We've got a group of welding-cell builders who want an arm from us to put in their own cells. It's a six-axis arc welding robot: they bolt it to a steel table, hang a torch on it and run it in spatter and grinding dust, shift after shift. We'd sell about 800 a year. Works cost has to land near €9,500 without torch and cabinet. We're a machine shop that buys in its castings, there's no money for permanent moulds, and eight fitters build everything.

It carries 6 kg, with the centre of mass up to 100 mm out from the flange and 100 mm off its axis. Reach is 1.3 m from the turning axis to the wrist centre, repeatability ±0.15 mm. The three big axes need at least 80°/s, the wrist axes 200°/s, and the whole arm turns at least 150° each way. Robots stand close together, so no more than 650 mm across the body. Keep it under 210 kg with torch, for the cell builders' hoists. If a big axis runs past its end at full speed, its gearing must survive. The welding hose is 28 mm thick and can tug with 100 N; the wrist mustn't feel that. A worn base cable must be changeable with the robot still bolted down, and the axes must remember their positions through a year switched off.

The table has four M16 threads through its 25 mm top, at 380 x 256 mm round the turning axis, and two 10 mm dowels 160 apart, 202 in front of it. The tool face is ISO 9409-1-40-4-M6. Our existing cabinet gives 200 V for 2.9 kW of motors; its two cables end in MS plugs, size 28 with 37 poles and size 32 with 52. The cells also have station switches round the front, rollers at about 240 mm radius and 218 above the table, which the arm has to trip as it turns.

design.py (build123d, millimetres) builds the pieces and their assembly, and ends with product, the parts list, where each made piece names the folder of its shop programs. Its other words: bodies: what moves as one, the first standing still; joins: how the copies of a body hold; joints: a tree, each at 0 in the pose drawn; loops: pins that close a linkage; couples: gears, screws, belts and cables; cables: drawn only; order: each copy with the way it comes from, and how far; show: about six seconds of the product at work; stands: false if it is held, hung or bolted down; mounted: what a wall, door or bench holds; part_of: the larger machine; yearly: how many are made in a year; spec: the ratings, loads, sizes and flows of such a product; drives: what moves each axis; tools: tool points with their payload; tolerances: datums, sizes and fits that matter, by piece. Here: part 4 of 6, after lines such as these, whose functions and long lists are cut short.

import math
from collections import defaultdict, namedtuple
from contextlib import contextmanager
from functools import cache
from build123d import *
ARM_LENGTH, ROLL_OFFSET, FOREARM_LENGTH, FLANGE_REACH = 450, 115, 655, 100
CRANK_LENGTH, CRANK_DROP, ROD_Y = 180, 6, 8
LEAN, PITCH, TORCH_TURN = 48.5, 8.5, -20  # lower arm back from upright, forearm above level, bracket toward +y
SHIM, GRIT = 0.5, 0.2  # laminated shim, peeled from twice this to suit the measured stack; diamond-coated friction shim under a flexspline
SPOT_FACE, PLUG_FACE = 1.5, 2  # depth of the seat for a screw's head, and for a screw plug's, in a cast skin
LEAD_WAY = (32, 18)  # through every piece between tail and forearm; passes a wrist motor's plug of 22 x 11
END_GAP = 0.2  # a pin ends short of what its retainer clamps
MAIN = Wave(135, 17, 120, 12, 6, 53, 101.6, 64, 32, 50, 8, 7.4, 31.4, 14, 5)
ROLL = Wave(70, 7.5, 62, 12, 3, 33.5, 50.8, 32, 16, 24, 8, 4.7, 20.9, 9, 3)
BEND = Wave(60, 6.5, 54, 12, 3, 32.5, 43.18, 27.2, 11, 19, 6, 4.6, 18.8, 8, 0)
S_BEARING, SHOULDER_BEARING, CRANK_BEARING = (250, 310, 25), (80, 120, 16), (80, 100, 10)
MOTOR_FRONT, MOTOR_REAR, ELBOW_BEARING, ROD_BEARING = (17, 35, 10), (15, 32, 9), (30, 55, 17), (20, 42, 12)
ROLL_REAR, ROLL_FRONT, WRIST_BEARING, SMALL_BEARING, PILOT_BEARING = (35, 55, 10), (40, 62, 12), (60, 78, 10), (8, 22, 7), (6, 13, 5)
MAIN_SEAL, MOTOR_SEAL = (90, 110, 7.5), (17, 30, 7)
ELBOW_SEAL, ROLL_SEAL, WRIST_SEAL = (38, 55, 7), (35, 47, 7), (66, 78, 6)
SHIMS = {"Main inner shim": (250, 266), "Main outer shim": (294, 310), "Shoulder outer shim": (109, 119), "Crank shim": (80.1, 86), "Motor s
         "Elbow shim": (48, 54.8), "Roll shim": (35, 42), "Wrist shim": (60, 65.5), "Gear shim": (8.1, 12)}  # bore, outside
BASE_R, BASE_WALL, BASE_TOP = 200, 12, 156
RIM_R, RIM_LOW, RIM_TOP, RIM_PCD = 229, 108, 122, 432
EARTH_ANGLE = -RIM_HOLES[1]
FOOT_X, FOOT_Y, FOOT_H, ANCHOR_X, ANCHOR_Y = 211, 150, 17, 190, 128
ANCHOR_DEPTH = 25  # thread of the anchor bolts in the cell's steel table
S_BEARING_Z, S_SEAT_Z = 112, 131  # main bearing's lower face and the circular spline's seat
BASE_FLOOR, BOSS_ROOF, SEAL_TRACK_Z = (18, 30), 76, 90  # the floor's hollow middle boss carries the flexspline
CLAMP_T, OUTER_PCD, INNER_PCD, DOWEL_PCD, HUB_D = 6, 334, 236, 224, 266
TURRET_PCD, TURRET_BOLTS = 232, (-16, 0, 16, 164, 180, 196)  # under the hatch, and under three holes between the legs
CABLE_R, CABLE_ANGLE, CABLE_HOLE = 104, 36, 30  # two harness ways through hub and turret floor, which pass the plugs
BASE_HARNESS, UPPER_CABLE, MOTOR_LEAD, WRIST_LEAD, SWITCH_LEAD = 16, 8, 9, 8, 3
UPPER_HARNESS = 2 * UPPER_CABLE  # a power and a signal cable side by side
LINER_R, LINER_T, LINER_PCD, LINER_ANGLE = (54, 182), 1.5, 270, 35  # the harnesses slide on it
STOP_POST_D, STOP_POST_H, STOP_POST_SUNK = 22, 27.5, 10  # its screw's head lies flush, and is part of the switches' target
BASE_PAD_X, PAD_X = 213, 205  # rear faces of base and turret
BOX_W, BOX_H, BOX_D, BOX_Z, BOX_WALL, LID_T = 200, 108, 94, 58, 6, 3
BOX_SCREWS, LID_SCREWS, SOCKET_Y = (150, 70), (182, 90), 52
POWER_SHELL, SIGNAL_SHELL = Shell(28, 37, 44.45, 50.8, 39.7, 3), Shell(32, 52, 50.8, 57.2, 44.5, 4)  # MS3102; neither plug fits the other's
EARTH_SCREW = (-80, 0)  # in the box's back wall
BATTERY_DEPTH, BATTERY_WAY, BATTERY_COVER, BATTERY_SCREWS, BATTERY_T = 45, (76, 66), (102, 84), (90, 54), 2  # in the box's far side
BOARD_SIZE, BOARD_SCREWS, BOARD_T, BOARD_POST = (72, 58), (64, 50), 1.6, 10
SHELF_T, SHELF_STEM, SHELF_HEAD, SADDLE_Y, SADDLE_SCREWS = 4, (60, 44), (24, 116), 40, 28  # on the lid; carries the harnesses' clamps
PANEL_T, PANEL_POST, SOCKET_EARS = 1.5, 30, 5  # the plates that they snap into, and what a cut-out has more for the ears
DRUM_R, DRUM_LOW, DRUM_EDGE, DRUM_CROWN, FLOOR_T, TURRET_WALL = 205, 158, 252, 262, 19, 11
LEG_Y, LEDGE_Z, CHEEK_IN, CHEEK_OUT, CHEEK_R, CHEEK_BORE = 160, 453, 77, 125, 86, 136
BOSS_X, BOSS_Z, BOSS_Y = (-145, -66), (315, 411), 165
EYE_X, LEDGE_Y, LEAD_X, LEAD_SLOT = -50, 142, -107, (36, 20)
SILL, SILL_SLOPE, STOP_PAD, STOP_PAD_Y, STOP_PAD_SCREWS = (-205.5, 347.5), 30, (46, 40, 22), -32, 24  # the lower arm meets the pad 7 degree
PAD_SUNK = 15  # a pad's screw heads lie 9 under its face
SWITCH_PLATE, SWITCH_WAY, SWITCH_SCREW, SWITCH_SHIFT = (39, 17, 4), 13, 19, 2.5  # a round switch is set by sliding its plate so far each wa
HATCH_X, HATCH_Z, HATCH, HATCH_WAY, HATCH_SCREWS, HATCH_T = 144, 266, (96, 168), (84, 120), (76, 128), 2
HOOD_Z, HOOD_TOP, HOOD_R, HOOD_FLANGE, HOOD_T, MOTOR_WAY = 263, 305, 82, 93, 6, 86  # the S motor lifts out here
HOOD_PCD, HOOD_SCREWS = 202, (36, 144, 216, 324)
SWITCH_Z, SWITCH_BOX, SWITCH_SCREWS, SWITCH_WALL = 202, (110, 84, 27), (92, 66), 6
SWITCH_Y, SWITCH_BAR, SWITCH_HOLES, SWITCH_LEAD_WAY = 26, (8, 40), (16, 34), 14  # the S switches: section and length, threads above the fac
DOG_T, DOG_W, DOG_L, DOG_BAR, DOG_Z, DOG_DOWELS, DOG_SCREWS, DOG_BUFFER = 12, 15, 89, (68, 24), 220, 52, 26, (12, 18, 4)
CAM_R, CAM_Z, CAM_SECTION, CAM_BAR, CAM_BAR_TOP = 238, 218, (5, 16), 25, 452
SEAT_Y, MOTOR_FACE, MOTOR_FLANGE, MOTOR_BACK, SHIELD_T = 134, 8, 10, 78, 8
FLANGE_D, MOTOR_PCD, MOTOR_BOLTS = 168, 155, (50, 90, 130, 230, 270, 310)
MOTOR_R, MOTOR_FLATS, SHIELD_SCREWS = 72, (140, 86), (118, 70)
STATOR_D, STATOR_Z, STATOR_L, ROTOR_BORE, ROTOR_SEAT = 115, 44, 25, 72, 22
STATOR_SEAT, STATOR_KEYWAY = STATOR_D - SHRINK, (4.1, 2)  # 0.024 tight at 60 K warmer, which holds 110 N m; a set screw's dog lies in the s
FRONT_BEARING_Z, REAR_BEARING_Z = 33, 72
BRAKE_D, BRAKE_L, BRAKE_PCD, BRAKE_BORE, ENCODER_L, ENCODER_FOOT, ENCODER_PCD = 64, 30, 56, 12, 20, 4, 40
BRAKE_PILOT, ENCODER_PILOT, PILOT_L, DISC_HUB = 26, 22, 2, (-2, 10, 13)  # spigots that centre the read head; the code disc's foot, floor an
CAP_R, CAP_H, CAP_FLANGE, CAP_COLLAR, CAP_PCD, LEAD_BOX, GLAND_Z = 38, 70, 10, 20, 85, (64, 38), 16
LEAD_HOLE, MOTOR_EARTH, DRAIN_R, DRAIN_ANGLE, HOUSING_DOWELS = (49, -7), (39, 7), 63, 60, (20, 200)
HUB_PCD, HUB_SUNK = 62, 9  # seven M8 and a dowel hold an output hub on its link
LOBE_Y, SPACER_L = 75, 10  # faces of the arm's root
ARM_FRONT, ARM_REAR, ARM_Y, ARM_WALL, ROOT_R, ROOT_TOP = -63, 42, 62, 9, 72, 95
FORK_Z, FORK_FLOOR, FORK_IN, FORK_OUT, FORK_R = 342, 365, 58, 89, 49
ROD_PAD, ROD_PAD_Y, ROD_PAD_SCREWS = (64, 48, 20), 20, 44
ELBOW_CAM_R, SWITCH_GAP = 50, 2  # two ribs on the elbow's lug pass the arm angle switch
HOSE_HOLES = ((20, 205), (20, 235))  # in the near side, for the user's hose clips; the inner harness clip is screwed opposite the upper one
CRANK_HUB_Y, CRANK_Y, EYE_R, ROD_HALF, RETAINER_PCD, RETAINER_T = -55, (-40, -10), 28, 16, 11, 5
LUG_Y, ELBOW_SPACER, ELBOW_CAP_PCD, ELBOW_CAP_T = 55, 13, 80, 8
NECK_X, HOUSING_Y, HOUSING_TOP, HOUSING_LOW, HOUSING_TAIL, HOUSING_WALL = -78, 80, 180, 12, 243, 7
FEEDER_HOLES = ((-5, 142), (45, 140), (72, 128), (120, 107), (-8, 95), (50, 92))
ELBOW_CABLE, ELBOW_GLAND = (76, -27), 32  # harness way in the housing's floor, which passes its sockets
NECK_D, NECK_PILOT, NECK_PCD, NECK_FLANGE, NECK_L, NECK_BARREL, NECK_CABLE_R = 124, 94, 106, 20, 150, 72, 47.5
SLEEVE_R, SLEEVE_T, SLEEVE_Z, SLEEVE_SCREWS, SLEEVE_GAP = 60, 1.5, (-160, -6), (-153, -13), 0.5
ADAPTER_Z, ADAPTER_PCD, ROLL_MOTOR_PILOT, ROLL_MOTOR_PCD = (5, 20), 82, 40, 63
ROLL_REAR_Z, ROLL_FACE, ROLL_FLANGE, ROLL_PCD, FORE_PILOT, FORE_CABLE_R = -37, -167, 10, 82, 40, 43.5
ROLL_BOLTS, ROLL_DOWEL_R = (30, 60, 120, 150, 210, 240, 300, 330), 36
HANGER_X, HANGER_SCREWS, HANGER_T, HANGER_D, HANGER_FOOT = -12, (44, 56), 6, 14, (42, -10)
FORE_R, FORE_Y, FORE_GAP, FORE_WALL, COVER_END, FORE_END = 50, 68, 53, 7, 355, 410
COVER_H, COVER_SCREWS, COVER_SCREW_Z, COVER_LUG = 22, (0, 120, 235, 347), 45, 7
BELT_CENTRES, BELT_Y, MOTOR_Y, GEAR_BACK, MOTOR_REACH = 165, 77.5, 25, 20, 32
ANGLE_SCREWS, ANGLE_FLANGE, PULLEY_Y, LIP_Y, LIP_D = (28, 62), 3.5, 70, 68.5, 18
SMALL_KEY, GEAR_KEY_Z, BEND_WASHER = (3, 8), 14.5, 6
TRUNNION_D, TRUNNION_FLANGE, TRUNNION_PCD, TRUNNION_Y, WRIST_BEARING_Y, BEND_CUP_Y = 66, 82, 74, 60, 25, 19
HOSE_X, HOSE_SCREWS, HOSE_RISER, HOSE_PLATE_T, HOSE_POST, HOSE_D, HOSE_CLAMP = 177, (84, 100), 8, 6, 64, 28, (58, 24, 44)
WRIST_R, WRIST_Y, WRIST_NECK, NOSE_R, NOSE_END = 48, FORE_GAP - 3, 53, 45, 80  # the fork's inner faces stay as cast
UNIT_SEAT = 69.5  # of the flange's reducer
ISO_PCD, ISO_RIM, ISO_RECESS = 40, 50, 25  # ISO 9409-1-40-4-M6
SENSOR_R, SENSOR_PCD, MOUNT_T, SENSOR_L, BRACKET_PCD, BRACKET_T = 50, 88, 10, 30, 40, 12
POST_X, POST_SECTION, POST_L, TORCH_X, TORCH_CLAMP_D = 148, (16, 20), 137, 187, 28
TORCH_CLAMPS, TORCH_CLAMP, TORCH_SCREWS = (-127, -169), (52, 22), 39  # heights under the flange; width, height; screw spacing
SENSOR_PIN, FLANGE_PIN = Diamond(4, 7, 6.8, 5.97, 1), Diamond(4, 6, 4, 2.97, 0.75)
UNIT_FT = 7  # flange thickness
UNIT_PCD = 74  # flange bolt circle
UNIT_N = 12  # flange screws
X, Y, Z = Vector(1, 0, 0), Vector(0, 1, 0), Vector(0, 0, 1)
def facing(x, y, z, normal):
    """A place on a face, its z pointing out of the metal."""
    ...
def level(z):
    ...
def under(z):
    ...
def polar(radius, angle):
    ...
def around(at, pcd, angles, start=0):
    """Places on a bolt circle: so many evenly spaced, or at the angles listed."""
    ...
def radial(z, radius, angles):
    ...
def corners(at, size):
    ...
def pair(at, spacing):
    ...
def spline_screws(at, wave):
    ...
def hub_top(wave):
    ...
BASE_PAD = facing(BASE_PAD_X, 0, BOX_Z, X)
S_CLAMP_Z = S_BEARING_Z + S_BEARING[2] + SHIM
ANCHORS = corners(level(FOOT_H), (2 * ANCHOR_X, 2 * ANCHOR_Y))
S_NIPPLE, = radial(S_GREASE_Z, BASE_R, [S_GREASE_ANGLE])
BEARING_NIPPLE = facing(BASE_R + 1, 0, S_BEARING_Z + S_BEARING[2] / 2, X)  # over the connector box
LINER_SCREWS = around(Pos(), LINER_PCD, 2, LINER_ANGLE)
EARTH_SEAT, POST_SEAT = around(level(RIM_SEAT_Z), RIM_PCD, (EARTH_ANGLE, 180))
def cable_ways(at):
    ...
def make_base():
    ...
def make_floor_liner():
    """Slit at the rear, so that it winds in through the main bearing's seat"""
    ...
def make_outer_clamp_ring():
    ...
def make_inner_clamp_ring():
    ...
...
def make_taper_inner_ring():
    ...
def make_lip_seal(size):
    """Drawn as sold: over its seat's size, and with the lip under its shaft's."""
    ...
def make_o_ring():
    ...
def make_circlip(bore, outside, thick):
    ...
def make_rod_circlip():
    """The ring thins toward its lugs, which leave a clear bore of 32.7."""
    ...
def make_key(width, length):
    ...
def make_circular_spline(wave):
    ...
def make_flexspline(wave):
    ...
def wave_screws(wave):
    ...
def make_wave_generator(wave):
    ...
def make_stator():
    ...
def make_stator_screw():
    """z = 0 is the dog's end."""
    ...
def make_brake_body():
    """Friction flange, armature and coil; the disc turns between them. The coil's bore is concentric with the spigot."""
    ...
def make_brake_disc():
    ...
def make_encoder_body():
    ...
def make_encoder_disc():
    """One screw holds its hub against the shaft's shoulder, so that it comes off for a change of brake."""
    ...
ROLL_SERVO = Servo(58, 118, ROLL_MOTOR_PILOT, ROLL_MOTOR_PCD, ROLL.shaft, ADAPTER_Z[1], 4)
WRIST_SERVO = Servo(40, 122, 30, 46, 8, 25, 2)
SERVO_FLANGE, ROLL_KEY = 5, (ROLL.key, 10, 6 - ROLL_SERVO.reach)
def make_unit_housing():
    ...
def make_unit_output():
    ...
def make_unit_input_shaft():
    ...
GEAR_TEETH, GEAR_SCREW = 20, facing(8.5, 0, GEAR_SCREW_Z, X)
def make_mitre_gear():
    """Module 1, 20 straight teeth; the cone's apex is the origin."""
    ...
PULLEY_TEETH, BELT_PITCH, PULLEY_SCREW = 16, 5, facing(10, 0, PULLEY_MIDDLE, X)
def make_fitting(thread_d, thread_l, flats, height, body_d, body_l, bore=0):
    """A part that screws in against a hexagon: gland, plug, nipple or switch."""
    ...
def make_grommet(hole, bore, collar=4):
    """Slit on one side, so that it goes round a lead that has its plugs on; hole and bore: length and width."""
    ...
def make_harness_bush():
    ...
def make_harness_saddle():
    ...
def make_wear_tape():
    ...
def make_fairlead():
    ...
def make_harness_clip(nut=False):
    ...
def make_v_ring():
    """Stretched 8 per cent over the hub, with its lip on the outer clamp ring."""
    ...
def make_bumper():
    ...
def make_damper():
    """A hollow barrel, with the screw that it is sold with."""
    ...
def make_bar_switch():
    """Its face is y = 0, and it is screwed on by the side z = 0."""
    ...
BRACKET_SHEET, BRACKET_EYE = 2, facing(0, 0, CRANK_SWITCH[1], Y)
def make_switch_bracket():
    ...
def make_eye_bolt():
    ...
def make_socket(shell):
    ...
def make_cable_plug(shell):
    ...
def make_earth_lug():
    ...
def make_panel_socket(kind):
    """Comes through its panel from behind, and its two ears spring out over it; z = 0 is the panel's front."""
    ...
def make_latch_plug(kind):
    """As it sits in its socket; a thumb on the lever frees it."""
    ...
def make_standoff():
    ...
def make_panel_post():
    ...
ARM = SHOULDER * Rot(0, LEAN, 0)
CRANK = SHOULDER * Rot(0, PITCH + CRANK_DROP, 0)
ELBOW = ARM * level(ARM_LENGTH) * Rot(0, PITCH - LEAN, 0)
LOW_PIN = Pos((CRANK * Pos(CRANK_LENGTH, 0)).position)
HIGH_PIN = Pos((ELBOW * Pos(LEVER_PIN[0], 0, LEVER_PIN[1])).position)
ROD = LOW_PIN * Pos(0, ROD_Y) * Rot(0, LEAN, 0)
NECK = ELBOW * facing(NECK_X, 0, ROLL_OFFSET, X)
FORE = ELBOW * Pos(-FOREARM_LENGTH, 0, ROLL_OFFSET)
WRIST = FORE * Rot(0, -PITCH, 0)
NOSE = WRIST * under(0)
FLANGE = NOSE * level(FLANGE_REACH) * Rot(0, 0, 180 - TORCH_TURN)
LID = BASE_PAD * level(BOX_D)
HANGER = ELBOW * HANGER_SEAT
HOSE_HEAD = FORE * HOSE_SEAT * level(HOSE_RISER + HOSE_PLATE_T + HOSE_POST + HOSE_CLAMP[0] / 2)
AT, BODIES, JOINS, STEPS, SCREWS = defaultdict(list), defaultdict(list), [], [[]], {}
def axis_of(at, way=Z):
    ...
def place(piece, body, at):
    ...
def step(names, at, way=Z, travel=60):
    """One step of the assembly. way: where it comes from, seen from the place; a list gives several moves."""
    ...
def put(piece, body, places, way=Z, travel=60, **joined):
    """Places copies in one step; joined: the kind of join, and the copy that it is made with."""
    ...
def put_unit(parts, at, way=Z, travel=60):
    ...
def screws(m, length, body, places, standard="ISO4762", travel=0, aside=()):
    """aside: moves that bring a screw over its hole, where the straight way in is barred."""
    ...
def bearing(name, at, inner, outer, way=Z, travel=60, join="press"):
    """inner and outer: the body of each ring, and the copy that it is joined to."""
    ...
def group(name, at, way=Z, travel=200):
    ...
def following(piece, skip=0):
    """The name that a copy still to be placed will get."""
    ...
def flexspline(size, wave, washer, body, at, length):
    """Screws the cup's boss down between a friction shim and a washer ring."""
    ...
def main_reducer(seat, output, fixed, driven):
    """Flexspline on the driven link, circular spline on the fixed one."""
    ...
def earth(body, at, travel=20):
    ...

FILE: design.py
def junction(piece, body, seat, feet, sockets, travel):
    """A panel on posts. A harness's sockets are snapped into it while it is lifted out, and the leads are plugged in from above."""
    top = seat * level(PANEL_POST + PANEL_T)
    put("Panel post", body, [seat * at for at in feet], travel=12)
    with group(piece.lower(), seat, travel=travel):
        panel = put(piece, body, seat * level(PANEL_POST))
        fitted = [put(f"{kind} socket", body, top * at, -Z, 20, snap=panel) for kind, at in sockets.values()]
    screws(5, 8, body, [top * at for at in feet], travel=travel)
    for socket, (kind, at) in zip(fitted, sockets.values()):
        put(f"{kind} plug", body, top * at, travel=travel, snap=socket)


def round_switch(piece, body, seat, travel):
    put("Switch plate", body, seat, travel=12)
    screws(5, 12, body, seat * Pos(SWITCH_SCREW, 0, SWITCH_PLATE[2]))
    put(piece, body, seat * level(SWITCH_PLATE[2]), travel=travel)


def grease_plug(body, at):
    put("Grease plug", body, at, travel=10)


def main_motor(axis, seat, fixed, travel):
    rotor = f"{axis} rotor"
    with group(f"{axis} motor", seat, travel=travel):
        housing = put("Motor housing", fixed, seat)
        put("Motor seal", fixed, seat * under(FRONT_BEARING_Z - 1), -Z, press=housing)
        put("Stator", fixed, seat * level(STATOR_Z), press=housing)  # into the housing at 120 C
        put("Stator screw", fixed, seat * STATOR_SCREW * level(STATOR_D / 2 - STATOR_KEYWAY[1] - MOTOR_R), travel=20)
        with group(f"{axis} rotor set", seat, travel=90):  # drops into the housing while that is at 60 C, when the bearing's seat is 0.02 loose
            shaft = put("Motor shaft", rotor, seat)
            rotor_hub = put("Rotor hub", rotor, seat * level(STATOR_Z + 1), travel=100, press=shaft)
            put("Rotor", rotor, seat * level(STATOR_Z), travel=100, glue=rotor_hub)
            bearing("Motor front bearing", seat * level(FRONT_BEARING_Z), (rotor, shaft), (fixed, housing), -Z)
            bearing("Motor rear bearing", seat * level(REAR_BEARING_Z), (rotor, shaft), (fixed, following("End shield")), travel=70)
        put("Motor shim", fixed, seat * level(REAR_BEARING_Z + MOTOR_REAR[2]), travel=70)
        shield = put("End shield", fixed, seat, travel=70)
        screws(5, 16, fixed, corners(seat * level(SHIELD_TOP), SHIELD_SCREWS))
        back = seat * level(SHIELD_TOP)
        grease_plug(fixed, back * DRAIN)
        put("Lead bush", fixed, back * Pos(*LEAD_HOLE), travel=12, press=shield)
        earth(fixed, back * Pos(*MOTOR_EARTH))
        put("Brake key", rotor, seat * keyseat(BRAKE_BORE, BRAKE_KEY), travel=10)
        put_unit((("Brake", fixed), ("Brake disc", rotor)), back)
        screws(3, 35, fixed, around(back * level(BRAKE_L), BRAKE_PCD, 3, 60))
        put_unit((("Encoder", fixed), ("Encoder disc", rotor)), back * level(BRAKE_L))
        screws(3, 10, rotor, back * level(BRAKE_L + DISC_HUB[2]), travel=20)
        screws(3, 10, fixed, around(back * level(BRAKE_L + ENCODER_FOOT), ENCODER_PCD, 2, 90), travel=30)
        put("Motor cap", fixed, back, travel=70)
        screws(3, 14, fixed, around(back * level(CAP_FLANGE), CAP_PCD, 4, 45))
        put("Motor gland", fixed, back * CAP_GLAND, travel=12)
        put("Wave generator key", rotor, seat * keyseat(MAIN.shaft, WAVE_KEY), [8 * Z, -40 * X])
        put("Main wave generator", rotor, seat, -Z)
        put("Shaft washer", rotor, seat * under(0), travel=10)
        screws(5, 10, rotor, seat * under(-1.2))
    screws(6, 20 if axis == "S" else 40, fixed, around(seat * level(MOTOR_FACE + MOTOR_FLANGE), MOTOR_PCD, MOTOR_BOLTS))


def small_bearings(at, heights, shaft, housing):
    """608 bearings against the shaft's collar."""
    for z, way in heights:
        bearing("Small bearing", at * level(z), shaft, housing, way, 50, "glue")


def mitre_gear(body, at, spacer=None):
    """Keyed; the shim behind it is peeled to set the mesh."""
    if spacer:
        put(spacer, body, at * level(GEAR_BACK + SHIM), -Z, 30)
    put("Gear shim", body, at * level(GEAR_BACK), -Z, 25)
    put("Small key", body, at * small_keyseat(GEAR_KEY_Z), travel=8)
    gear = put("Mitre gear", body, at, -Z, 25)
    screws(4, 4, body, at * GEAR_SCREW * level(0.5), "ISO4026")
    return gear


def sensor_pins(face, spacing, piece):
    """A round dowel and a diamond pin, for one face of the collision sensor."""
    dowel, diamond = pair(face, spacing)
    put("Small dowel", "tool", dowel * level(-SENSOR_PIN.shank), travel=15, press=piece)
    put("Diamond pin", "tool", diamond, travel=15, press=piece)


def pulley(body, at):
    put("Small key", body, at * small_keyseat(PULLEY_MIDDLE), [6 * Z, 30 * X])
    wheel = put("Pulley", body, at, travel=30)
    screws(4, 4, body, at * PULLEY_SCREW * level(-1), "ISO4026", 14)
    return wheel


# Base, main bearing and S reducer
put("Base", "base", Pos())
TUBE_ENDS = [S_NIPPLE * under(-BASE_WALL - 0.1), under(BOSS_ROOF)]
for end in TUBE_ENDS:
    put("Tube fitting", "base", end, travel=12)
for nipple in (S_NIPPLE, BEARING_NIPPLE):
    put("Grease nipple", "base", nipple, travel=10)
for piece, z in (("Floor liner", BASE_FLOOR[1]), ("Wear tape", BASE_FLOOR[1] + 5)):
    STEPS[-1].append({"put": [place(piece, "base", level(z))], "in_place": "wound"})
JOINS.append(["Wear tape-1", "Base-1", "glue"])
put("Liner washer", "base", [at * level(BASE_FLOOR[1] + LINER_T) for at in LINER_SCREWS], travel=130)
screws(6, 12, "base", [at * level(BASE_FLOOR[1] + LINER_T + 1.6) for at in LINER_SCREWS], "ISO7380")
put("Hub spacer", "base", level(SEAL_TRACK_Z), press="Base-1")
S_DRIVE = level(S_SEAT_Z) * Rot(0, 0, 180)
with group("main bearing", Pos(), travel=90):
    hub = put("Turret hub", "turret", level(S_SEAT_Z))
    put("Main seal", "turret", level(SEAL_TRACK_Z), -Z, press=hub)
    put("Main inner shim", "turret", level(S_CLAMP_Z - SHIM), -Z)
    bearing("Main bearing", level(S_BEARING_Z), ("turret", None), ("base", None), -Z)
    put("Inner clamp ring", "turret", level(S_BEARING_Z - CLAMP_T), -Z)
    screws(6, 16, "turret", around(under(S_BEARING_Z - CLAMP_T), INNER_PCD, 12, 15))
put("Main outer shim", "base", level(S_CLAMP_Z - SHIM))
put("Outer clamp ring", "base", level(S_CLAMP_Z))
screws(6, 16, "base", around(level(S_CLAMP_Z + CLAMP_T), OUTER_PCD, 12, 15))
put("V-ring", "turret", level(S_CLAMP_Z + CLAMP_T), press=hub)
main_reducer(S_DRIVE, S_DRIVE, "turret", "base")
put("Dowel", "turret", around(level(DRUM_LOW - 12), DOWEL_PCD, 2, 60), press=hub)
put("Stop post", "base", POST_SEAT)
screws(10, 30, "base", POST_SEAT * level(STOP_POST_H - STOP_POST_SUNK))
put("Washer M10", "base", EARTH_SEAT)
screws(10, 30, "base", EARTH_SEAT * level(2), "ISO4017")
put("Nut M10", "base", around(under(RIM_LOW), RIM_PCD, [-EARTH_ANGLE]), travel=20)
put("Washer M16", "base", ANCHORS)
screws(16, 3 + FOOT_H + ANCHOR_DEPTH, "base", [at * level(3) for at in ANCHORS], "ISO4017")  # M16 x 45, through washer and foot into the table

# Connector box
put("Connector box", "base", BASE_PAD)
screws(6, 16, "base", corners(BASE_PAD * level(8), BOX_SCREWS))
EARTH = BASE_PAD * Pos(*EARTH_SCREW, 8)
earth("base", EARTH, 100)
put("Screw plug", "base", BASE_PAD * BOX_PLUG, travel=12)

# Turret, with the S motor, which goes in from above
turret = put("Turret", "turret", Pos(), travel=160)
screws(10, 35, "turret", around(level(FLOOR_TOP), TURRET_PCD, TURRET_BOLTS), travel=140)
put("Sealing cap", "turret", [at * under(0) for at in CAPPED], -Z, 20, press=turret)
main_motor("S", S_DRIVE, "turret", 340)
earth("turret", TURRET_EARTH, 100)

# Base harnesses. They go in through the window, small sockets first, and a cord draws them round the boss and up through the hub.
# To change them, only lid, hatch cover, junction and bushes come off; the old ones draw the cord in.
SHELF = Pos(BASE_PAD_X + BOX_D, 0, BOX_Z - BASE_HARNESS / 2 - SHELF_T)
with group("lid set", LID, travel=100):
    put("Harness shelf", "base", SHELF, -X, weld=put("Box lid", "base", LID))
    for kind, (shell, x) in SOCKETS.items():
        put(f"{kind} socket", "base", LID * Pos(x, 0, LID_T))
        screws(shell.screw, 6, "base", socket_screws(LID * Pos(x, 0, LID_T + 3), shell))
    put("Harness saddle", "base", [SHELF * at for at in SADDLES], travel=20)
    screws(4, 6, "base", [at for saddle in SADDLES for at in pair(SHELF * saddle * level(1), SADDLE_SCREWS)])
screws(5, 12, "base", corners(LID * level(LID_T), LID_SCREWS))
BATTERY = BASE_PAD * BATTERY_SEAT
BOARD = BATTERY * under(-BOARD_POST)
with group("battery set", BATTERY):
    put("Battery cover", "base", BATTERY)
    put("Standoff", "base", corners(BATTERY * under(0), BOARD_SCREWS), travel=10)
    screws(3, 6, "base", corners(BATTERY * level(BATTERY_T), BOARD_SCREWS))
    put("Backup board", "base", BOARD)
    screws(3, 6, "base", corners(BOARD * level(BOARD_T), BOARD_SCREWS))
screws(4, 10, "base", corners(BATTERY * level(BATTERY_T), BATTERY_SCREWS))
for kind, (shell, x) in SOCKETS.items():
    put(f"{kind} plug", "base", LID * Pos(x, 0, LID_T))
for way in cable_ways(level(DRUM_LOW)):
    put("Harness bush", "turret", way, [83 * Z, Vector(HATCH_X - way.position.X, -way.position.Y / 2), 90 * Z], press=hub)
junction("Harness junction", "turret", JUNCTION_SEAT, JUNCTION_FEET, JUNCTION_SOCKETS, 90)

# Stops, switches and covers of the turret
put("Motor hood", "turret", level(HOOD_Z), [130 * Z, 220 * X])
screws(5, 16, "turret", around(level(HOOD_Z + HOOD_T - SPOT_FACE), HOOD_PCD, HOOD_SCREWS), travel=400)
put("Hatch cover", "turret", HATCH_SEAT)
screws(5, 10, "turret", corners(HATCH_SEAT * level(HATCH_T), HATCH_SCREWS))
put("Dowel", "turret", pair(DOG_SEAT * level(-12), DOG_DOWELS), press=turret)
with group("S stop", DOG_SEAT):
    dog = put("Stop dog", "turret", DOG_SEAT)
    for side in (1, -1):
        put("Dog buffer", "turret", DOG_SEAT * Pos(side * DOG_W / 2, DOG_BUFFER[1] / 2 + 1 - DOG_L, DOG_T / 2) * Rot(0, side * 90, 0), glue=dog)
screws(6, 22, "turret", pair(DOG_SEAT * level(DOG_T), DOG_SCREWS))
put("Switch grommet", "turret", SWITCH_LEAD_WAYS, travel=12, press=turret)
with group("S switches", TURRET_PAD):
    put("Switch housing", "turret", TURRET_PAD)
    put("Overtravel switch", "turret", [TURRET_PAD * at for at in SWITCH_SEATS], -Z, 30)
    screws(3, 12, "turret", [TURRET_PAD * at for seat in SWITCH_SEATS for at in switch_screws(seat)])
screws(6, 30, "turret", corners(TURRET_PAD * level(SWITCH_BOX[2] - 6.5), SWITCH_SCREWS))
put("Screw plug", "turret", TURRET_PAD * SWITCH_PLUG, travel=12)
put("Stop pad", "turret", STOP_SEAT)

screws(6, 18, "turret", pair(STOP_SEAT * level(STOP_PAD[2] - PAD_SUNK), STOP_PAD_SCREWS))
put("Harness grommet", "turret", HARNESS_OUT, press=turret)
for seat in (BACK_SEAT, CRANK_SEAT):
    put("Damper", "turret", seat, travel=12)
put("Switch bracket", "turret", BRACKET_SEAT, travel=20)
screws(4, 10, "turret", [BRACKET_SEAT * at * level(BRACKET_SHEET) for at in BRACKET_FEET])
put("Crank switch", "turret", BRACKET_SEAT * BRACKET_EYE, [16 * Z, 40 * X])
put("Switch nut", "turret", BRACKET_SEAT * BRACKET_EYE * under(-BRACKET_SHEET), travel=20)
for seat in L_SWITCH_SEATS:
    round_switch("Shoulder switch", "turret", seat, 55)
for side in (1, -1):
    put("Lead grommet", "turret", lead_slot(side), travel=12, press=turret)
    put("Eye bolt", "turret", ledge(EYE_X, side * LEDGE_Y) * Rot(0, 0, side * 20), travel=25)
with group("station cam", Pos(), -X, 260):
    strip = put("Cam strip", "turret", level(CAM_Z))
    for side in (1, -1):
        put("Cam bar", "turret", Pos(BOSS_X[0], side * (BOSS_Y + CAM_BAR / 2), CAM_BAR_LOW) * Rot(0, 0, 90 + 90 * side), weld=strip)
for side in (1, -1):
    screws(10, 30, "turret", [at * level(CAM_BAR - 11) for at in side_bosses(side, BOSS_X[:1])])
    put("Washer M10", "turret", side_bosses(side, BOSS_X[1:]))
    screws(10, 16, "turret", [at * level(2) for at in side_bosses(side, BOSS_X[1:])], "ISO4017")

# Lower arm and crank, and the two shoulder drives
with group("lower arm", ARM, travel=260):
    arm = put("Lower arm", "lower arm", ARM)
    put("Crank spacer", "crank", ARM * flank(CRANK_HUB_Y))
    put("Crank shim", "crank", ARM * flank(CRANK_BEARING[2] + SHIM - LOBE_Y))
    bearing("Crank bearing", ARM * flank(CRANK_BEARING[2] - LOBE_Y), ("crank", None), ("lower arm", None))
    put("Bumper", "lower arm", [ARM * at for at in BUMPER_SEATS], travel=12)
    put("Bumper", "lower arm", ARM * FOLD_SEAT, travel=12)
    put("Rod pad", "lower arm", ARM * ROD_PAD_SEAT)
    screws(6, 16, "lower arm", pair(ARM * ROD_PAD_SEAT * level(ROD_PAD[2] - PAD_SUNK), ROD_PAD_SCREWS))
    round_switch("Arm angle switch", "lower arm", ARM * ARM_SWITCH_SEAT, 24)
    put("Harness clip", "lower arm", ARM * CLIP_SEAT)
    screws(6, 12, "lower arm", ARM * CLIP_SEAT * level(1.6))
    put("Inner harness clip", "lower arm", ARM * INNER_CLIP_SEAT, [12 * Z, Vector(60, -80)])
    screws(6, 18, "lower arm", ARM * flank(ARM_Y, *HOSE_HOLES[1]))
    put("Fairlead", "lower arm", ARM * MOUTH, travel=14)
    earth("lower arm", ARM * ARM_EARTH)
for axis, side, link, frame, hub_piece, link_y, length in (("L", 1, "lower arm", ARM, "Arm hub", LOBE_Y, 35), ("U", -1, "crank", CRANK, "Crank hub", -CRANK_HUB_Y, 55)):
    put("Main seal", "turret", shoulder(side * CHEEK_IN), press=turret)
    if link == "crank":
        put("Crank", link, CRANK, [Vector(axis_of(Rot(0, slope - PITCH - CRANK_DROP, 0), X)) * run for slope, run in ((64, 95), (0, 260))])
    face = frame * flank(side * link_y)
    with group(f"{axis} output", face, travel=90):
        hub = put(hub_piece, link, face)
        bearing("Shoulder bearing", shoulder(side * (LOBE_Y + SPACER_L)), (link, None), ("turret", None), -Z)
        put("Hub spacer", link, shoulder(side * (LOBE_Y + SPACER_L)) * under(0), press=hub)
        put("Dowel", link, hub_holes(face * level(-12))[0], -Z, 20, press=hub)
    screws(8, length, link, hub_holes(frame * flank(side * (HUB_FACE - HUB_SUNK)))[1])
    put("Shoulder outer shim", "turret", shoulder(side * (SHOULDER_CLAMP_Y - SHIM)))
    put("Small dowel", "turret", around(shoulder(side * (CHEEK_OUT - 6)), MOTOR_PCD, HOUSING_DOWELS), travel=15, press=turret)
    with group(f"{axis} reducer housing", shoulder(side)):
        put("Reducer housing", "turret", shoulder(side * SEAT_Y))
        put("O-ring", "turret", shoulder(side * (SEAT_Y + ORING_Z)), -Z)
        put("Grease nipple", "turret", shoulder(side * SEAT_Y) * REDUCER_NIPPLE, travel=10)
    main_reducer(shoulder(side * SEAT_Y), frame * flank(side * SEAT_Y), "turret", link)
    main_motor(axis, shoulder(side * SEAT_Y), "turret", 80)

# Elbow and link rod
housing = put("Elbow housing", "elbow", ELBOW, Vector(axis_of(Rot(0, LEAN - PITCH, 0))), 140)
shaft = put("Elbow shaft", "elbow", ELBOW * facing(0, 0, 0, -Y), travel=190, press=housing)  # to a depth stop, with the lug at 80 C
for side in (1, -1):
    end = ELBOW * flank(side * ELBOW_END)
    put("Elbow spacer", "elbow", ELBOW * flank(side * LUG_Y))
    put("Elbow seal", "lower arm", ELBOW * flank(side * (FORK_IN + 2)), press=arm)
    bearing("Elbow bearing", end * under(0), ("elbow", shaft), ("lower arm", arm), -Z)
    put("Elbow washer", "elbow", end)
    screws(8, 16, "elbow", end * level(3))
    cap = ARM * flank(side * FORK_OUT, z=ARM_LENGTH) * Rot(0, 0, 90 + 90 * side)
    put("Elbow shim", "lower arm", end)
    put("Elbow cap", "lower arm", cap)
    screws(5, 12, "lower arm", around(cap * level(ELBOW_CAP_T - 4), ELBOW_CAP_PCD, 3, 90))
with group("link rod", ROD, Vector(axis_of(Rot(0, 90 - LEAN + PITCH, 0))), 120):
    rod = put("Link rod", "link rod", ROD)
    screws(5, 8, "link rod", [ROD * at for at in ROD_SCREW_SEATS])
    for k, (pin, link) in enumerate(((LOW_PIN, "crank"), (HIGH_PIN, "elbow"))):
        for y in (ROD_BEARING[2], 0):
            bearing("Rod bearing", pin * facing(0, ROD_Y + y, 0, -Y), (link, following("Rod pin", k)), ("link rod", rod))
        put("Rod circlip", "link rod", pin * facing(0, ROD_Y - ROD_BEARING[2], 0, -Y), snap=rod)
        side = -1 if link == "crank" else 1
        put("Pin spacer", link, pin * facing(0, ROD_Y + side * ROD_BEARING[2], 0, Y * side), travel=15)
for pin, link, lever, side, face in ((LOW_PIN, "crank", "Crank-1", 1, CRANK_Y[1]), (HIGH_PIN, "elbow", housing, -1, LEVER_Y)):
    start = pin * facing(0, face - side * LEVER_T, 0, Y * side)
    put("Rod pin", link, start, -Z, 80, press=lever)
    for end in (start * level(PIN_L), start * under(0)):
        put("Pin retainer", link, end, travel=12)
        screws(4, 12, link, pair(end * level(RETAINER_T - 2), RETAINER_PCD))

# Roll drive
with group("roll drive", NECK, -Z, 160):
    neck = put("Neck", "elbow", NECK)
    put("Roll seal", "elbow", NECK * level(ROLL_REAR_Z - 7 - ROLL_SEAL[2]), travel=70, press=neck)
    bearing("Roll rear bearing", NECK * level(ROLL_REAR_Z), ("forearm", None), ("elbow", neck))
    bearing("Roll front bearing", NECK * level(-NECK_L), ("forearm", "Roll shaft-1"), ("elbow", neck), -Z)
    put("Roll shaft", "forearm", NECK, -Z, 150)
    put("Roll shim", "forearm", NECK * level(ROLL_REAR_Z + ROLL_REAR[2]))
    put("Roll circlip", "forearm", NECK * level(ROLL_REAR_Z + ROLL_REAR[2] + SHIM), snap="Roll shaft-1")
    put("Small dowel", "forearm", NECK * Pos(0, ROLL_DOWEL_R, ROLL_FACE - 5), -Z, 15, press="Roll shaft-1")
    put("Cable sleeve", "elbow", lead_ways(NECK * under(-NECK_FLANGE), NECK_CABLE_R), travel=15, press=neck)
    grease_plug("elbow", NECK * ROLL_DRAIN * level(-0.5))
    flexspline("Roll", ROLL, "Roll washer", "forearm", NECK, 12)
    put("Roll circular spline", "elbow", NECK)
    screws(3, 14, "elbow", spline_screws(NECK * level(ROLL.width), ROLL))
for angle in range(30, 360, 60):
    screws(6, 30, "elbow", around(NECK * under(-NECK_FLANGE), NECK_PCD, [angle]), aside=[Vector(polar(50, angle))])
put("Harness gland", "elbow", ELBOW * GLAND_SEAT, travel=14)
put("Grease nipple", "elbow", NECK * ROLL_NIPPLE, travel=10)
screws(6, 8, "elbow", [ELBOW * flank(-HOUSING_Y, x, z) for x, z in FEEDER_HOLES], "ISO7380")


def sleeve_half(turn):
    put("Sleeve half", "elbow", NECK * Rot(0, 0, turn), Y, 62)


def sleeve_screws(turn, heights):
    for angle in SLEEVE_ANGLES[:2]:
        for z in heights:
            screws(4, 8 if z == SLEEVE_SCREWS[1] else 6, "elbow", NECK * Rot(0, 0, turn) * radial(z, SLEEVE_R, [angle])[0], "ISO7380")


sleeve_half(180)
sleeve_screws(180, SLEEVE_SCREWS[1:])
put("Sleeve ring", "elbow", NECK, -Z, 40)
sleeve_screws(180, SLEEVE_SCREWS[:1])

# Forearm and wrist
BEND_DRIVE, TURN_DRIVE, STUB = WRIST * facing(0, 0, 0, Y), FORE * facing(0, 0, 0, -Y), NOSE * Rot(0, 0, 180 / GEAR_TEETH + PITCH)
BELT_ENDS = {}
with group("forearm", FORE, -X, 60):
    forearm = put("Forearm", "forearm", FORE)
    put("Cable sleeve", "forearm", lead_ways(FORE * FORE_SEAT, FORE_CABLE_R), travel=15, press=forearm)
    with group("wrist", FORE, -X, 130):
        wrist = put("Wrist body", "wrist", WRIST)
        put("Wrist nose", "wrist", NOSE)
        with group("flange reducer", NOSE, travel=90):
            seat = level(UNIT_SEAT)
            step([place("Flange reducer", "wrist", NOSE * seat), place("Flange reducer output", "tool", NOSE * seat * Rot(0, 0, 180 - TORCH_TURN)),
                  place("Flange reducer input", "T input", STUB * seat)], NOSE)
            stub_gear = mitre_gear("T input", STUB, "Long gear spacer")
        screws(3, 30, "wrist", around(NOSE * level(UNIT_SEAT + UNIT_FT), UNIT_PCD, UNIT_N))
        with group("tool flange", FLANGE, travel=20):
            put("Flange dowel", "tool", FLANGE * FLANGE_DOWEL * under(-FLANGE_T), travel=12, press=put("Tool flange", "tool", FLANGE))
        screws(3, 12, "tool", [FLANGE * at * level(-FLANGE_SUNK) for at in FLANGE_SCREWS])
        put("Grease nipple", "wrist", NOSE * NOSE_NIPPLE, travel=10)
        grease_plug("wrist", [WRIST * at for at in WRIST_DRAINS])
        for side in (1, -1):
            bearing("Wrist bearing", WRIST * flank(side * WRIST_BEARING_Y), ("forearm", None), ("wrist", wrist))
            put("Wrist seal", "wrist", WRIST * flank(side * (WRIST_Y - 1)) * under(0), -Z, press=wrist)
    bend = FORE * facing(0, 0, 0, Y)
    with group("bend trunnion", bend, travel=60):
        put("Bend trunnion", "forearm", bend)
        put("Wrist shim", "forearm", bend * level(WRIST_BEARING_Y + WRIST_BEARING[2]), -Z, 20)
    flexspline("Bend", BEND, "Bend washer", "wrist", BEND_DRIVE * level(BEND_SEAT_Y), 16)
    bearing("Pilot bearing", bend * level(PILOT_Y), ("B input", None), ("wrist", "Bend washer-1"))
    put("Bend circular spline", "forearm", bend * level(BEND_SEAT_Y))
    screws(3, 12, "forearm", spline_screws(bend * level(BEND_SEAT_Y + BEND.width), BEND))
    with group("bend input", bend, travel=40):
        shaft = put("Bend shaft", "B input", bend)
        small_bearings(bend, [(LIP_Y - SMALL_W, Z)], ("B input", shaft), ("forearm", "Bend cap-1"))
        put("Bend wave generator", "B input", bend * level(BEND_SEAT_Y), -Z, 20)
        for at in wave_screws(BEND):
            screws(3, 5, "B input", bend * level(BEND_SEAT_Y) * at * level(8.5 - BEND.hub / 2), "ISO4026")
        put("Bend circlip", "B input", bend * under(BEND_SEAT_Y), travel=25, snap=shaft)
        put("Bend cap", "forearm", bend, travel=40)
        put("Grease nipple", "forearm", bend * BEND_NIPPLE, travel=10)
    with group("turn input", TURN_DRIVE, travel=70):
        shaft = put("Wrist shaft", "T wrist shaft", TURN_DRIVE)
        small_bearings(TURN_DRIVE, ((WRIST_BEARING_Y, -Z), (LIP_Y - SMALL_W, Z)), ("T wrist shaft", shaft), ("forearm", "Turn trunnion-1"))
        wrist_gear = mitre_gear("T wrist shaft", TURN_DRIVE, "Short gear spacer")
        put("Turn trunnion", "forearm", TURN_DRIVE, travel=70)
        put("Wrist shim", "forearm", TURN_DRIVE * level(WRIST_BEARING_Y + WRIST_BEARING[2]), -Z, 40)
    for axis, side, wrist_shaft in (("B", 1, "B input"), ("T", -1, "T wrist shaft")):
        nose, unit = FORE * facing(0, 0, 0, Y * side), FORE * flank(side * MOTOR_Y, BELT_CENTRES)
        screws(4, 14, "forearm", around(nose * level(FORE_Y), TRUNNION_PCD, 6))
        cross, rotor, motor = f"{axis} cross shaft", f"{axis} rotor", unit * ANGLE_MOTOR
        with group(f"{axis} motor", unit, travel=80):
            angle = put("Angle housing", "forearm", unit)
            with group(f"{axis} cross shaft set", unit, -Z, 90):
                shaft = put("Cross shaft", cross, unit)
                small_bearings(unit, ((GEAR_BACK + SHIM, -Z), (LIP_Y - SMALL_W - MOTOR_Y, Z)), (cross, shaft), ("forearm", angle))
                cross_gear = mitre_gear(cross, unit)
            with group(f"{axis} motor and gear", motor, travel=35):
                turned_on = Rot(0, 0, 180 / GEAR_TEETH)
                step([place("Wrist motor", "forearm", motor), place("Wrist motor shaft", rotor, motor * turned_on)], motor)
                motor_gear = mitre_gear(rotor, motor * level(-MOTOR_REACH) * turned_on, "Long gear spacer")
            screws(4, 12, "forearm", around(motor * level(SERVO_FLANGE), WRIST_SERVO.pcd, 2, 45))
            put("Sealing cap", "forearm", unit * level(-21), -Z, 10, press=angle)
        screws(4, 10, "forearm", corners(unit * level(ANGLE_FACE + ANGLE_FLANGE), ANGLE_SCREWS))
        wheels = [pulley(wrist_shaft, nose * level(PULLEY_Y)), pulley(cross, unit * level(PULLEY_Y - MOTOR_Y))]
        STEPS[-1].append({"put": [belt := place("Timing belt", "forearm", nose * level(BELT_Y))], "in_place": "wound"})  # endless, slipped on with the motor slid forward
        BELT_ENDS[axis] = (wheels[::-1], belt, [motor_gear, cross_gear])
        put("Side cover", "forearm", nose * level(FORE_Y), travel=30)
        screws(4, 14, "forearm", [nose * at * level(FORE_Y + COVER_LUG) for at in COVER_PLACES])
screws(5, 20, "forearm", around(NECK * level(ROLL_FACE + ROLL_FLANGE), ROLL_PCD, ROLL_BOLTS), travel=360, aside=[150 * Y])  # from the open tail, through the neck's flange
with group("R motor", NECK, [158 * Z, 150 * Y]):
    put("Motor adapter", "elbow", NECK)
    motor = NECK * level(ADAPTER_Z[1]) * Rot(0, 0, 45)
    put_unit((("Roll motor", "elbow"), ("Roll motor shaft", "R rotor")), motor)
    screws(4, 10, "elbow", around(motor * level(SERVO_FLANGE), ROLL_SERVO.pcd, 4, 45))
    put("Shaft sleeve", "R rotor", NECK * level(hub_top(ROLL) - END_GAP), -Z, 30)
    put("Roll key", "R rotor", motor * keyseat(ROLL.shaft, ROLL_KEY), [6 * Z, -30 * X])
    put("Roll wave generator", "R rotor", motor * level(-ADAPTER_Z[1] - END_GAP), -Z, 30)
    put("End washer", "R rotor", NECK * under(-END_GAP), travel=10)
    screws(3, 6, "R rotor", NECK * under(-END_GAP - 1))
screws(4, 22, "elbow", around(NECK * level(ADAPTER_Z[1]), ADAPTER_PCD, 4, 45))
junction("Wrist junction", "elbow", ELBOW * WRIST_JUNCTION_SEAT, WRIST_JUNCTION_FEET, WRIST_SOCKETS, 110)
put("Tail cover", "elbow", ELBOW * SEAM_FACE)
screws(5, 18, "elbow", [ELBOW * SEAM_FACE * at * level(TAIL_LUG) for at in TAIL_PLACES], travel=70)
sleeve_half(0)
sleeve_screws(0, SLEEVE_SCREWS)

# Torch and hose guides
with group("sensor mount", FLANGE, travel=30):
    put("Small dowel", "tool", FLANGE * Pos(ISO_PCD / 2, 0, -5.5), -Z, 15, press=put("Sensor mount", "tool", FLANGE))
screws(6, 12, "tool", around(FLANGE * level(MOUNT_T - 6.5), ISO_PCD, 4, 45))
sensor_pins(FLANGE * level(MOUNT_T), SENSOR_PCD, "Sensor mount-1")
put("Collision sensor", "tool", FLANGE * level(MOUNT_T))
screws(5, 16, "tool", around(FLANGE * level(MOUNT_T + 7), SENSOR_PCD, 4, 45))
with group("torch bracket", FLANGE):
    plate = put("Bracket plate", "tool", FLANGE * level(BRACKET_Z))
    post = put("Bracket post", "tool", FLANGE * Pos(POST_X, 0, POST_Z), weld=plate)
    JOINS.append([put("Bracket gusset", "tool", FLANGE * facing(POST_X - POST_SECTION[0] / 2, 2, POST_Z, -Y), weld=plate), post, "weld"])
    sensor_pins(FLANGE * under(BRACKET_Z), BRACKET_PCD, plate)
screws(6, 20, "tool", around(FLANGE * level(POST_Z), BRACKET_PCD, 4, 45))
TORCH = FLANGE * Pos(TORCH_X, 0)
put("Torch clamp", "tool", [TORCH * level(-z) for z in TORCH_CLAMPS], X)
screws(6, 25, "tool", [FLANGE * facing(POST_X - POST_SECTION[0] / 2, 0, -z, -X) for z in TORCH_CLAMPS])
torch = put("Torch", "tool", TORCH, X)
put("Torch clamp cap", "tool", [TORCH * level(-z) * Rot(0, 0, 180) for z in TORCH_CLAMPS], -X, clamp=torch)
screws(6, 30, "tool", [at for z in TORCH_CLAMPS for at in pair(TORCH * facing(20, 0, -z, X), TORCH_SCREWS)])
put("Riser", "forearm", corners(FORE * HOSE_SEAT, HOSE_SCREWS))
hose_plate = FORE * HOSE_SEAT * level(HOSE_RISER)
with group("hose post", FORE):
    put("Hose plate", "forearm", hose_plate)
    put("Hose post", "forearm", hose_plate * level(HOSE_PLATE_T))
    screws(10, 20, "forearm", hose_plate * under(0), "ISO4017")
    for at in POST_SCREWS:
        screws(6, 10, "forearm", hose_plate * level(HOSE_PLATE_T) * at)
screws(6, 22, "forearm", corners(hose_plate * level(HOSE_PLATE_T), HOSE_SCREWS))
for jaw in (jaws := [HOSE_HEAD * Rot(0, 90, 0) * Rot(0, 0, turn) for turn in (90, -90)]):
    put("Hose clamp half", "forearm", jaw, -X)
screws(5, 70, "forearm", around(HOSE_HEAD * level(HOSE_CLAMP[0] / 2), HOSE_CLAMP_SCREWS, 2, 90))
for jaw in jaws:
    screws(5, 35, "forearm", [jaw * at * level(-JAW_SUNK) for at in JAW_SCREWS[::3]])
HANGER_END = HANGER * Pos(*HANGER_FOOT) * facing(*hanger_path() @ 1, hanger_path() % 1)
with group("hose hanger", HANGER):
    plate = put("Hanger plate", "elbow", HANGER)
    hanger = put("Hanger rod", "elbow", HANGER * Pos(*HANGER_FOOT), weld=plate)
screws(5, 14, "elbow", corners(HANGER * level(HANGER_T), HANGER_SCREWS))
put("Hose clip", "elbow", HANGER_END, clamp=hanger)

if __name__ == "__main__":
    assembly = Compound(children=[
        AT["Base"][0] * make_base(),  # Base-1
        *[at * make_fitting(6, 5, 10, 5, 9, 10, 4) for at in AT["Tube fitting"]],  # Tube fitting
        *[at * make_fitting(6, 5.5, 7, 3, 6.5, 7) for at in AT["Grease nipple"]],  # Grease nipple
        AT["Floor liner"][0] * make_floor_liner(),  # Floor liner-1
        AT["Wear tape"][0] * make_wear_tape(),  # Wear tape-1
        *[at * make_ring(6.4, 18, 1.6) for at in AT["Liner washer"]],  # Liner washer
        *[at * make_hub_spacer() for at in AT["Hub spacer"]],  # Hub spacer
        AT["Turret hub"][0] * make_turret_hub(),  # Turret hub-1
        *[at * make_lip_seal(MAIN_SEAL) for at in AT["Main seal"]],  # Main seal
        AT["Main inner shim"][0] * make_ring(*SHIMS["Main inner shim"], SHIM),  # Main inner shim-1
        AT["Main bearing inner ring"][0] * make_bearing_ring(S_BEARING, True),  # Main bearing inner ring-1
        AT["Main bearing outer ring"][0] * make_bearing_ring(S_BEARING, False),  # Main bearing outer ring-1
        AT["Inner clamp ring"][0] * make_inner_clamp_ring(),  # Inner clamp ring-1
        AT["Main outer shim"][0] * make_ring(*SHIMS["Main outer shim"], SHIM),  # Main outer shim-1
        AT["Outer clamp ring"][0] * make_outer_clamp_ring(),  # Outer clamp ring-1
        AT["V-ring"][0] * make_v_ring(),  # V-ring-1

        *[at * make_friction_shim(MAIN) for at in AT["Main friction shim"]],  # Main friction shim
        *[at * make_flexspline(MAIN) for at in AT["Main flexspline"]],  # Main flexspline
        *[at * make_flexspline_washer() for at in AT["Flexspline washer"]],  # Flexspline washer
        *[at * make_circular_spline(MAIN) for at in AT["Main circular spline"]],  # Main circular spline
        *[at * make_harness_bush() for at in AT["Harness bush"]],  # Harness bush
        *[at * make_ring(0, 10, 24) for at in AT["Dowel"]],  # Dowel
        AT["Stop post"][0] * make_stop_post(),  # Stop post-1
        *[at * make_ring(10.5, 20, 2) for at in AT["Washer M10"]],  # Washer M10
        AT["Nut M10"][0] * make_nut(10, 16, 8.4),  # Nut M10-1
        *[at * make_ring(17, 30, 3) for at in AT["Washer M16"]],  # Washer M16
        AT["Connector box"][0] * make_connector_box(),  # Connector box-1
        *[at * make_earth_lug() for at in AT["Earth lug"]],  # Earth lug
        *[at * make_standoff() for at in AT["Standoff"]],  # Standoff
        AT["Backup board"][0] * make_backup_board(),  # Backup board-1
        *[at * make_fitting(12, 7, 17, 5, 0, 0) for at in AT["Screw plug"]],  # Screw plug
        AT["Box lid"][0] * make_box_lid(),  # Box lid-1
        AT["Harness shelf"][0] * make_harness_shelf(),  # Harness shelf-1
        *[at * make_harness_saddle() for at in AT["Harness saddle"]],  # Harness saddle
        AT["Battery cover"][0] * make_battery_cover(),  # Battery cover-1
        AT["Power socket"][0] * make_socket(POWER_SHELL),  # Power socket-1
        AT["Power plug"][0] * make_cable_plug(POWER_SHELL),  # Power plug-1
        AT["Signal socket"][0] * make_socket(SIGNAL_SHELL),  # Signal socket-1
        AT["Signal plug"][0] * make_cable_plug(SIGNAL_SHELL),  # Signal plug-1
        AT["Turret"][0] * make_turret(),  # Turret-1
        AT["Harness junction"][0] * make_harness_junction(),  # Harness junction-1
        *[at * make_panel_post() for at in AT["Panel post"]],  # Panel post
        *[at * make_sealing_cap() for at in AT["Sealing cap"]],  # Sealing cap
        *[at * make_motor_housing() for at in AT["Motor housing"]],  # Motor housing
        *[at * make_lip_seal(MOTOR_SEAL) for at in AT["Motor seal"]],  # Motor seal
        *[at * make_motor_shaft() for at in AT["Motor shaft"]],  # Motor shaft
        *[at * make_bearing_ring(MOTOR_FRONT, True) for at in AT["Motor front bearing inner ring"]],  # Motor front bearing inner ring
        *[at * make_bearing_ring(MOTOR_FRONT, False) for at in AT["Motor front bearing outer ring"]],  # Motor front bearing outer ring
        *[at * make_stator() for at in AT["Stator"]],  # Stator
        *[at * make_stator_screw() for at in AT["Stator screw"]],  # Stator screw
        *[at * make_rotor_hub() for at in AT["Rotor hub"]],  # Rotor hub
        *[at * make_ring(ROTOR_BORE, 85.8, STATOR_L) for at in AT["Rotor"]],  # Rotor
        *[at * make_end_shield() for at in AT["End shield"]],  # End shield
        *[at * make_bearing_ring(MOTOR_REAR, True) for at in AT["Motor rear bearing inner ring"]],  # Motor rear bearing inner ring
        *[at * make_bearing_ring(MOTOR_REAR, False) for at in AT["Motor rear bearing outer ring"]],  # Motor rear bearing outer ring
        *[at * make_ring(*SHIMS["Motor shim"], SHIM) for at in AT["Motor shim"]],  # Motor shim
        *[at * make_screw("ISO4026", 6, 6) for at in AT["Grease plug"]],  # Grease plug
        *[at * make_grommet((10, 10), (8, 8), 0) for at in AT["Lead bush"]],  # Lead bush
        *[at * make_key(*BRAKE_KEY[:2]) for at in AT["Brake key"]],  # Brake key
        *[at * make_brake_body() for at in AT["Brake"]],  # Brake
        *[at * make_brake_disc() for at in AT["Brake disc"]],  # Brake disc
        *[at * make_encoder_body() for at in AT["Encoder"]],  # Encoder
        *[at * make_encoder_disc() for at in AT["Encoder disc"]],  # Encoder disc
        *[at * make_motor_cap() for at in AT["Motor cap"]],  # Motor cap
        *[at * make_fitting(16, 5, 20, 5, 18, 14, 9.5) for at in AT["Motor gland"]],  # Motor gland
        *[at * make_key(*WAVE_KEY[:2]) for at in AT["Wave generator key"]],  # Wave generator key
        *[at * make_wave_generator(MAIN) for at in AT["Main wave generator"]],  # Main wave generator
        *[at * make_ring(5.5, 18, 1.2) for at in AT["Shaft washer"]],  # Shaft washer
        *[at * make_panel_socket("Motor") for at in AT["Motor socket"]],  # Motor socket
        *[at * make_latch_plug("Motor") for at in AT["Motor plug"]],  # Motor plug
        *[at * make_panel_socket("Encoder") for at in AT["Encoder socket"]],  # Encoder socket
        *[at * make_latch_plug("Encoder") for at in AT["Encoder plug"]],  # Encoder plug
        AT["Harness socket"][0] * make_panel_socket("Harness"),  # Harness socket-1
        AT["Harness plug"][0] * make_latch_plug("Harness"),  # Harness plug-1
        *[at * make_panel_socket("Wrist") for at in AT["Wrist socket"]],  # Wrist socket
        *[at * make_latch_plug("Wrist") for at in AT["Wrist plug"]],  # Wrist plug
        *[at * make_panel_socket("Switch") for at in AT["Switch socket"]],  # Switch socket
        *[at * make_latch_plug("Switch") for at in AT["Switch plug"]],  # Switch plug
        AT["Motor hood"][0] * make_motor_hood(),  # Motor hood-1
        AT["Hatch cover"][0] * make_hatch_cover(),  # Hatch cover-1
        AT["Switch housing"][0] * make_switch_housing(),  # Switch housing-1
        *[at * make_dog_buffer() for at in AT["Dog buffer"]],  # Dog buffer
        AT["Stop dog"][0] * make_stop_dog(),  # Stop dog-1
        *[at * make_grommet((SWITCH_LEAD_WAY, SWITCH_LEAD_WAY), (SWITCH_LEAD, SWITCH_LEAD), 0) for at in AT["Switch grommet"]],  # Switch grommet
        *[at * make_bar_switch() for at in AT["Overtravel switch"]],  # Overtravel switch
        AT["Stop pad"][0] * make_stop_pad(),  # Stop pad-1
        AT["Harness grommet"][0] * make_grommet((CABLE_HOLE, CABLE_HOLE), (UPPER_HARNESS, UPPER_HARNESS)),  # Harness grommet-1
        *[at * make_bumper() for at in AT["Bumper"]],  # Bumper
        *[at * make_damper() for at in AT["Damper"]],  # Damper
        AT["Switch bracket"][0] * make_switch_bracket(),  # Switch bracket-1
        AT["Crank switch"][0] * make_fitting(8, 15, 13, 4, 8, 9),  # Crank switch-1
        AT["Switch nut"][0] * make_nut(8, 13, 4),  # Switch nut-1
        *[at * make_switch_plate() for at in AT["Switch plate"]],  # Switch plate
        *[at * make_fitting(8, 50, 13, 4, 8, 6) for at in AT["Shoulder switch"]],  # Shoulder switch
        *[at * make_grommet(LEAD_SLOT, (20, MOTOR_LEAD)) for at in AT["Lead grommet"]],  # Lead grommet
        *[at * make_eye_bolt() for at in AT["Eye bolt"]],  # Eye bolt
        AT["Cam strip"][0] * make_cam_strip(),  # Cam strip-1
        *[at * make_cam_bar() for at in AT["Cam bar"]],  # Cam bar
        AT["Lower arm"][0] * make_lower_arm(),  # Lower arm-1
        AT["Crank spacer"][0] * make_crank_spacer(),  # Crank spacer-1
        AT["Crank shim"][0] * make_ring(*SHIMS["Crank shim"], SHIM),  # Crank shim-1
        AT["Crank bearing inner ring"][0] * make_bearing_ring(CRANK_BEARING, True),  # Crank bearing inner ring-1
        AT["Crank bearing outer ring"][0] * make_bearing_ring(CRANK_BEARING, False),  # Crank bearing outer ring-1
        AT["Rod pad"][0] * make_rod_pad(),  # Rod pad-1
        AT["Arm angle switch"][0] * make_fitting(8, 18, 13, 4, 8, ARM_LENGTH - FORK_FLOOR - SWITCH_PLATE[2] - ELBOW_CAM_R - SWITCH_GAP - 4),  # Arm angle switch-1
        AT["Harness clip"][0] * make_harness_clip(),  # Harness clip-1
        AT["Inner harness clip"][0] * make_harness_clip(True),  # Inner harness clip-1
        AT["Fairlead"][0] * make_fairlead(),  # Fairlead-1
        AT["Arm hub"][0] * make_arm_hub(),  # Arm hub-1
        *[at * make_bearing_ring(SHOULDER_BEARING, True) for at in AT["Shoulder bearing inner ring"]],  # Shoulder bearing inner ring
        *[at * make_bearing_ring(SHOULDER_BEARING, False) for at in AT["Shoulder bearing outer ring"]],  # Shoulder bearing outer ring
        *[at * make_ring(*SHIMS["Shoulder outer shim"], SHIM) for at in AT["Shoulder outer shim"]],  # Shoulder outer shim
        *[at * make_ring(0, 6, 12) for at in AT["Small dowel"]],  # Small dowel
        *[at * make_reducer_housing() for at in AT["Reducer housing"]],  # Reducer housing
        *[at * make_o_ring() for at in AT["O-ring"]],  # O-ring
        AT["Crank"][0] * make_crank(),  # Crank-1
        AT["Crank hub"][0] * make_crank_hub(),  # Crank hub-1
        AT["Elbow housing"][0] * make_elbow_housing(),  # Elbow housing-1
        AT["Elbow shaft"][0] * make_elbow_shaft(),  # Elbow shaft-1
        *[at * make_elbow_spacer() for at in AT["Elbow spacer"]],  # Elbow spacer
        *[at * make_lip_seal(ELBOW_SEAL) for at in AT["Elbow seal"]],  # Elbow seal
        *[at * make_taper_inner_ring() for at in AT["Elbow bearing inner ring"]],  # Elbow bearing inner ring
        *[at * make_taper_outer_ring() for at in AT["Elbow bearing outer ring"]],  # Elbow bearing outer ring
        *[at * make_ring(9, 36, 3) for at in AT["Elbow washer"]],  # Elbow washer
        *[at * make_ring(*SHIMS["Elbow shim"], SHIM) for at in AT["Elbow shim"]],  # Elbow shim
        *[at * make_elbow_cap() for at in AT["Elbow cap"]],  # Elbow cap
        AT["Link rod"][0] * make_link_rod(),  # Link rod-1
        *[at * make_rod_pin() for at in AT["Rod pin"]],  # Rod pin
        *[at * make_bearing_ring(ROD_BEARING, True) for at in AT["Rod bearing inner ring"]],  # Rod bearing inner ring
        *[at * make_bearing_ring(ROD_BEARING, False) for at in AT["Rod bearing outer ring"]],  # Rod bearing outer ring
        *[at * make_rod_circlip() for at in AT["Rod circlip"]],  # Rod circlip
        *[at * make_pin_spacer() for at in AT["Pin spacer"]],  # Pin spacer
        *[at * make_pin_retainer() for at in AT["Pin retainer"]],  # Pin retainer
        AT["Neck"][0] * make_neck(),  # Neck-1
        AT["Roll seal"][0] * make_lip_seal(ROLL_SEAL),  # Roll seal-1
        AT["Roll rear bearing inner ring"][0] * make_bearing_ring(ROLL_REAR, True),  # Roll rear bearing inner ring-1
        AT["Roll rear bearing outer ring"][0] * make_bearing_ring(ROLL_REAR, False),  # Roll rear bearing outer ring-1
        AT["Roll front bearing inner ring"][0] * make_bearing_ring(ROLL_FRONT, True),  # Roll front bearing inner ring-1
        AT["Roll front bearing outer ring"][0] * make_bearing_ring(ROLL_FRONT, False),  # Roll front bearing outer ring-1
        AT["Roll shaft"][0] * make_roll_shaft(),  # Roll shaft-1
        AT["Roll shim"][0] * make_ring(*SHIMS["Roll shim"], SHIM),  # Roll shim-1
        AT["Roll circlip"][0] * make_circlip(33, 41, 1.5),  # Roll circlip-1
        *[at * make_grommet(LEAD_WAY, (WRIST_LEAD, WRIST_LEAD), 0) for at in AT["Cable sleeve"]],  # Cable sleeve
        AT["Roll friction shim"][0] * make_friction_shim(ROLL),  # Roll friction shim-1
        AT["Roll flexspline"][0] * make_flexspline(ROLL),  # Roll flexspline-1
        AT["Roll washer"][0] * make_roll_washer(),  # Roll washer-1
        AT["Roll circular spline"][0] * make_circular_spline(ROLL),  # Roll circular spline-1
        AT["Harness gland"][0] * make_fitting(ELBOW_GLAND, 11, 38, 6, 36, 16, UPPER_HARNESS),  # Harness gland-1
        *[at * make_sleeve_half() for at in AT["Sleeve half"]],  # Sleeve half
        AT["Sleeve ring"][0] * make_sleeve_ring(),  # Sleeve ring-1
        AT["Forearm"][0] * make_forearm(),  # Forearm-1
        AT["Wrist body"][0] * make_wrist_body(),  # Wrist body-1
        AT["Wrist nose"][0] * make_wrist_nose(),  # Wrist nose-1
        AT["Flange reducer"][0] * make_unit_housing(),  # Flange reducer-1
        AT["Flange reducer output"][0] * make_unit_output(),  # Flange reducer output-1
        AT["Flange reducer input"][0] * make_unit_input_shaft(),  # Flange reducer input-1
        *[at * make_ring(8.1, 11, MOTOR_REACH - GEAR_BACK - SHIM) for at in AT["Long gear spacer"]],  # Long gear spacer
        *[at * make_ring(*SHIMS["Gear shim"], SHIM) for at in AT["Gear shim"]],  # Gear shim
        *[at * make_key(*SMALL_KEY) for at in AT["Small key"]],  # Small key
        *[at * make_mitre_gear() for at in AT["Mitre gear"]],  # Mitre gear
        AT["Tool flange"][0] * make_tool_flange(),  # Tool flange-1
        AT["Flange dowel"][0] * make_diamond_pin(FLANGE_PIN),  # Flange dowel-1
        *[at * make_bearing_ring(WRIST_BEARING, True) for at in AT["Wrist bearing inner ring"]],  # Wrist bearing inner ring
        *[at * make_bearing_ring(WRIST_BEARING, False) for at in AT["Wrist bearing outer ring"]],  # Wrist bearing outer ring
        *[at * make_lip_seal(WRIST_SEAL) for at in AT["Wrist seal"]],  # Wrist seal
        AT["Bend trunnion"][0] * make_bend_trunnion(),  # Bend trunnion-1
        *[at * make_ring(*SHIMS["Wrist shim"], SHIM) for at in AT["Wrist shim"]],  # Wrist shim
        AT["Bend friction shim"][0] * make_friction_shim(BEND),  # Bend friction shim-1
        AT["Bend flexspline"][0] * make_flexspline(BEND),  # Bend flexspline-1
        AT["Bend washer"][0] * make_bend_washer(),  # Bend washer-1
        AT["Pilot bearing inner ring"][0] * make_bearing_ring(PILOT_BEARING, True),  # Pilot bearing inner ring-1
        AT["Pilot bearing outer ring"][0] * make_bearing_ring(PILOT_BEARING, False),  # Pilot bearing outer ring-1
        AT["Bend circular spline"][0] * make_circular_spline(BEND),  # Bend circular spline-1
        AT["Bend shaft"][0] * make_bend_shaft(),  # Bend shaft-1
        *[at * make_bearing_ring(SMALL_BEARING, True) for at in AT["Small bearing inner ring"]],  # Small bearing inner ring
        *[at * make_bearing_ring(SMALL_BEARING, False) for at in AT["Small bearing outer ring"]],  # Small bearing outer ring
        AT["Bend wave generator"][0] * make_wave_generator(BEND),  # Bend wave generator-1
        AT["Bend circlip"][0] * make_circlip(7.6, 11, 0.8),  # Bend circlip-1
        AT["Bend cap"][0] * make_bend_cap(),  # Bend cap-1
        AT["Wrist shaft"][0] * make_wrist_shaft(),  # Wrist shaft-1
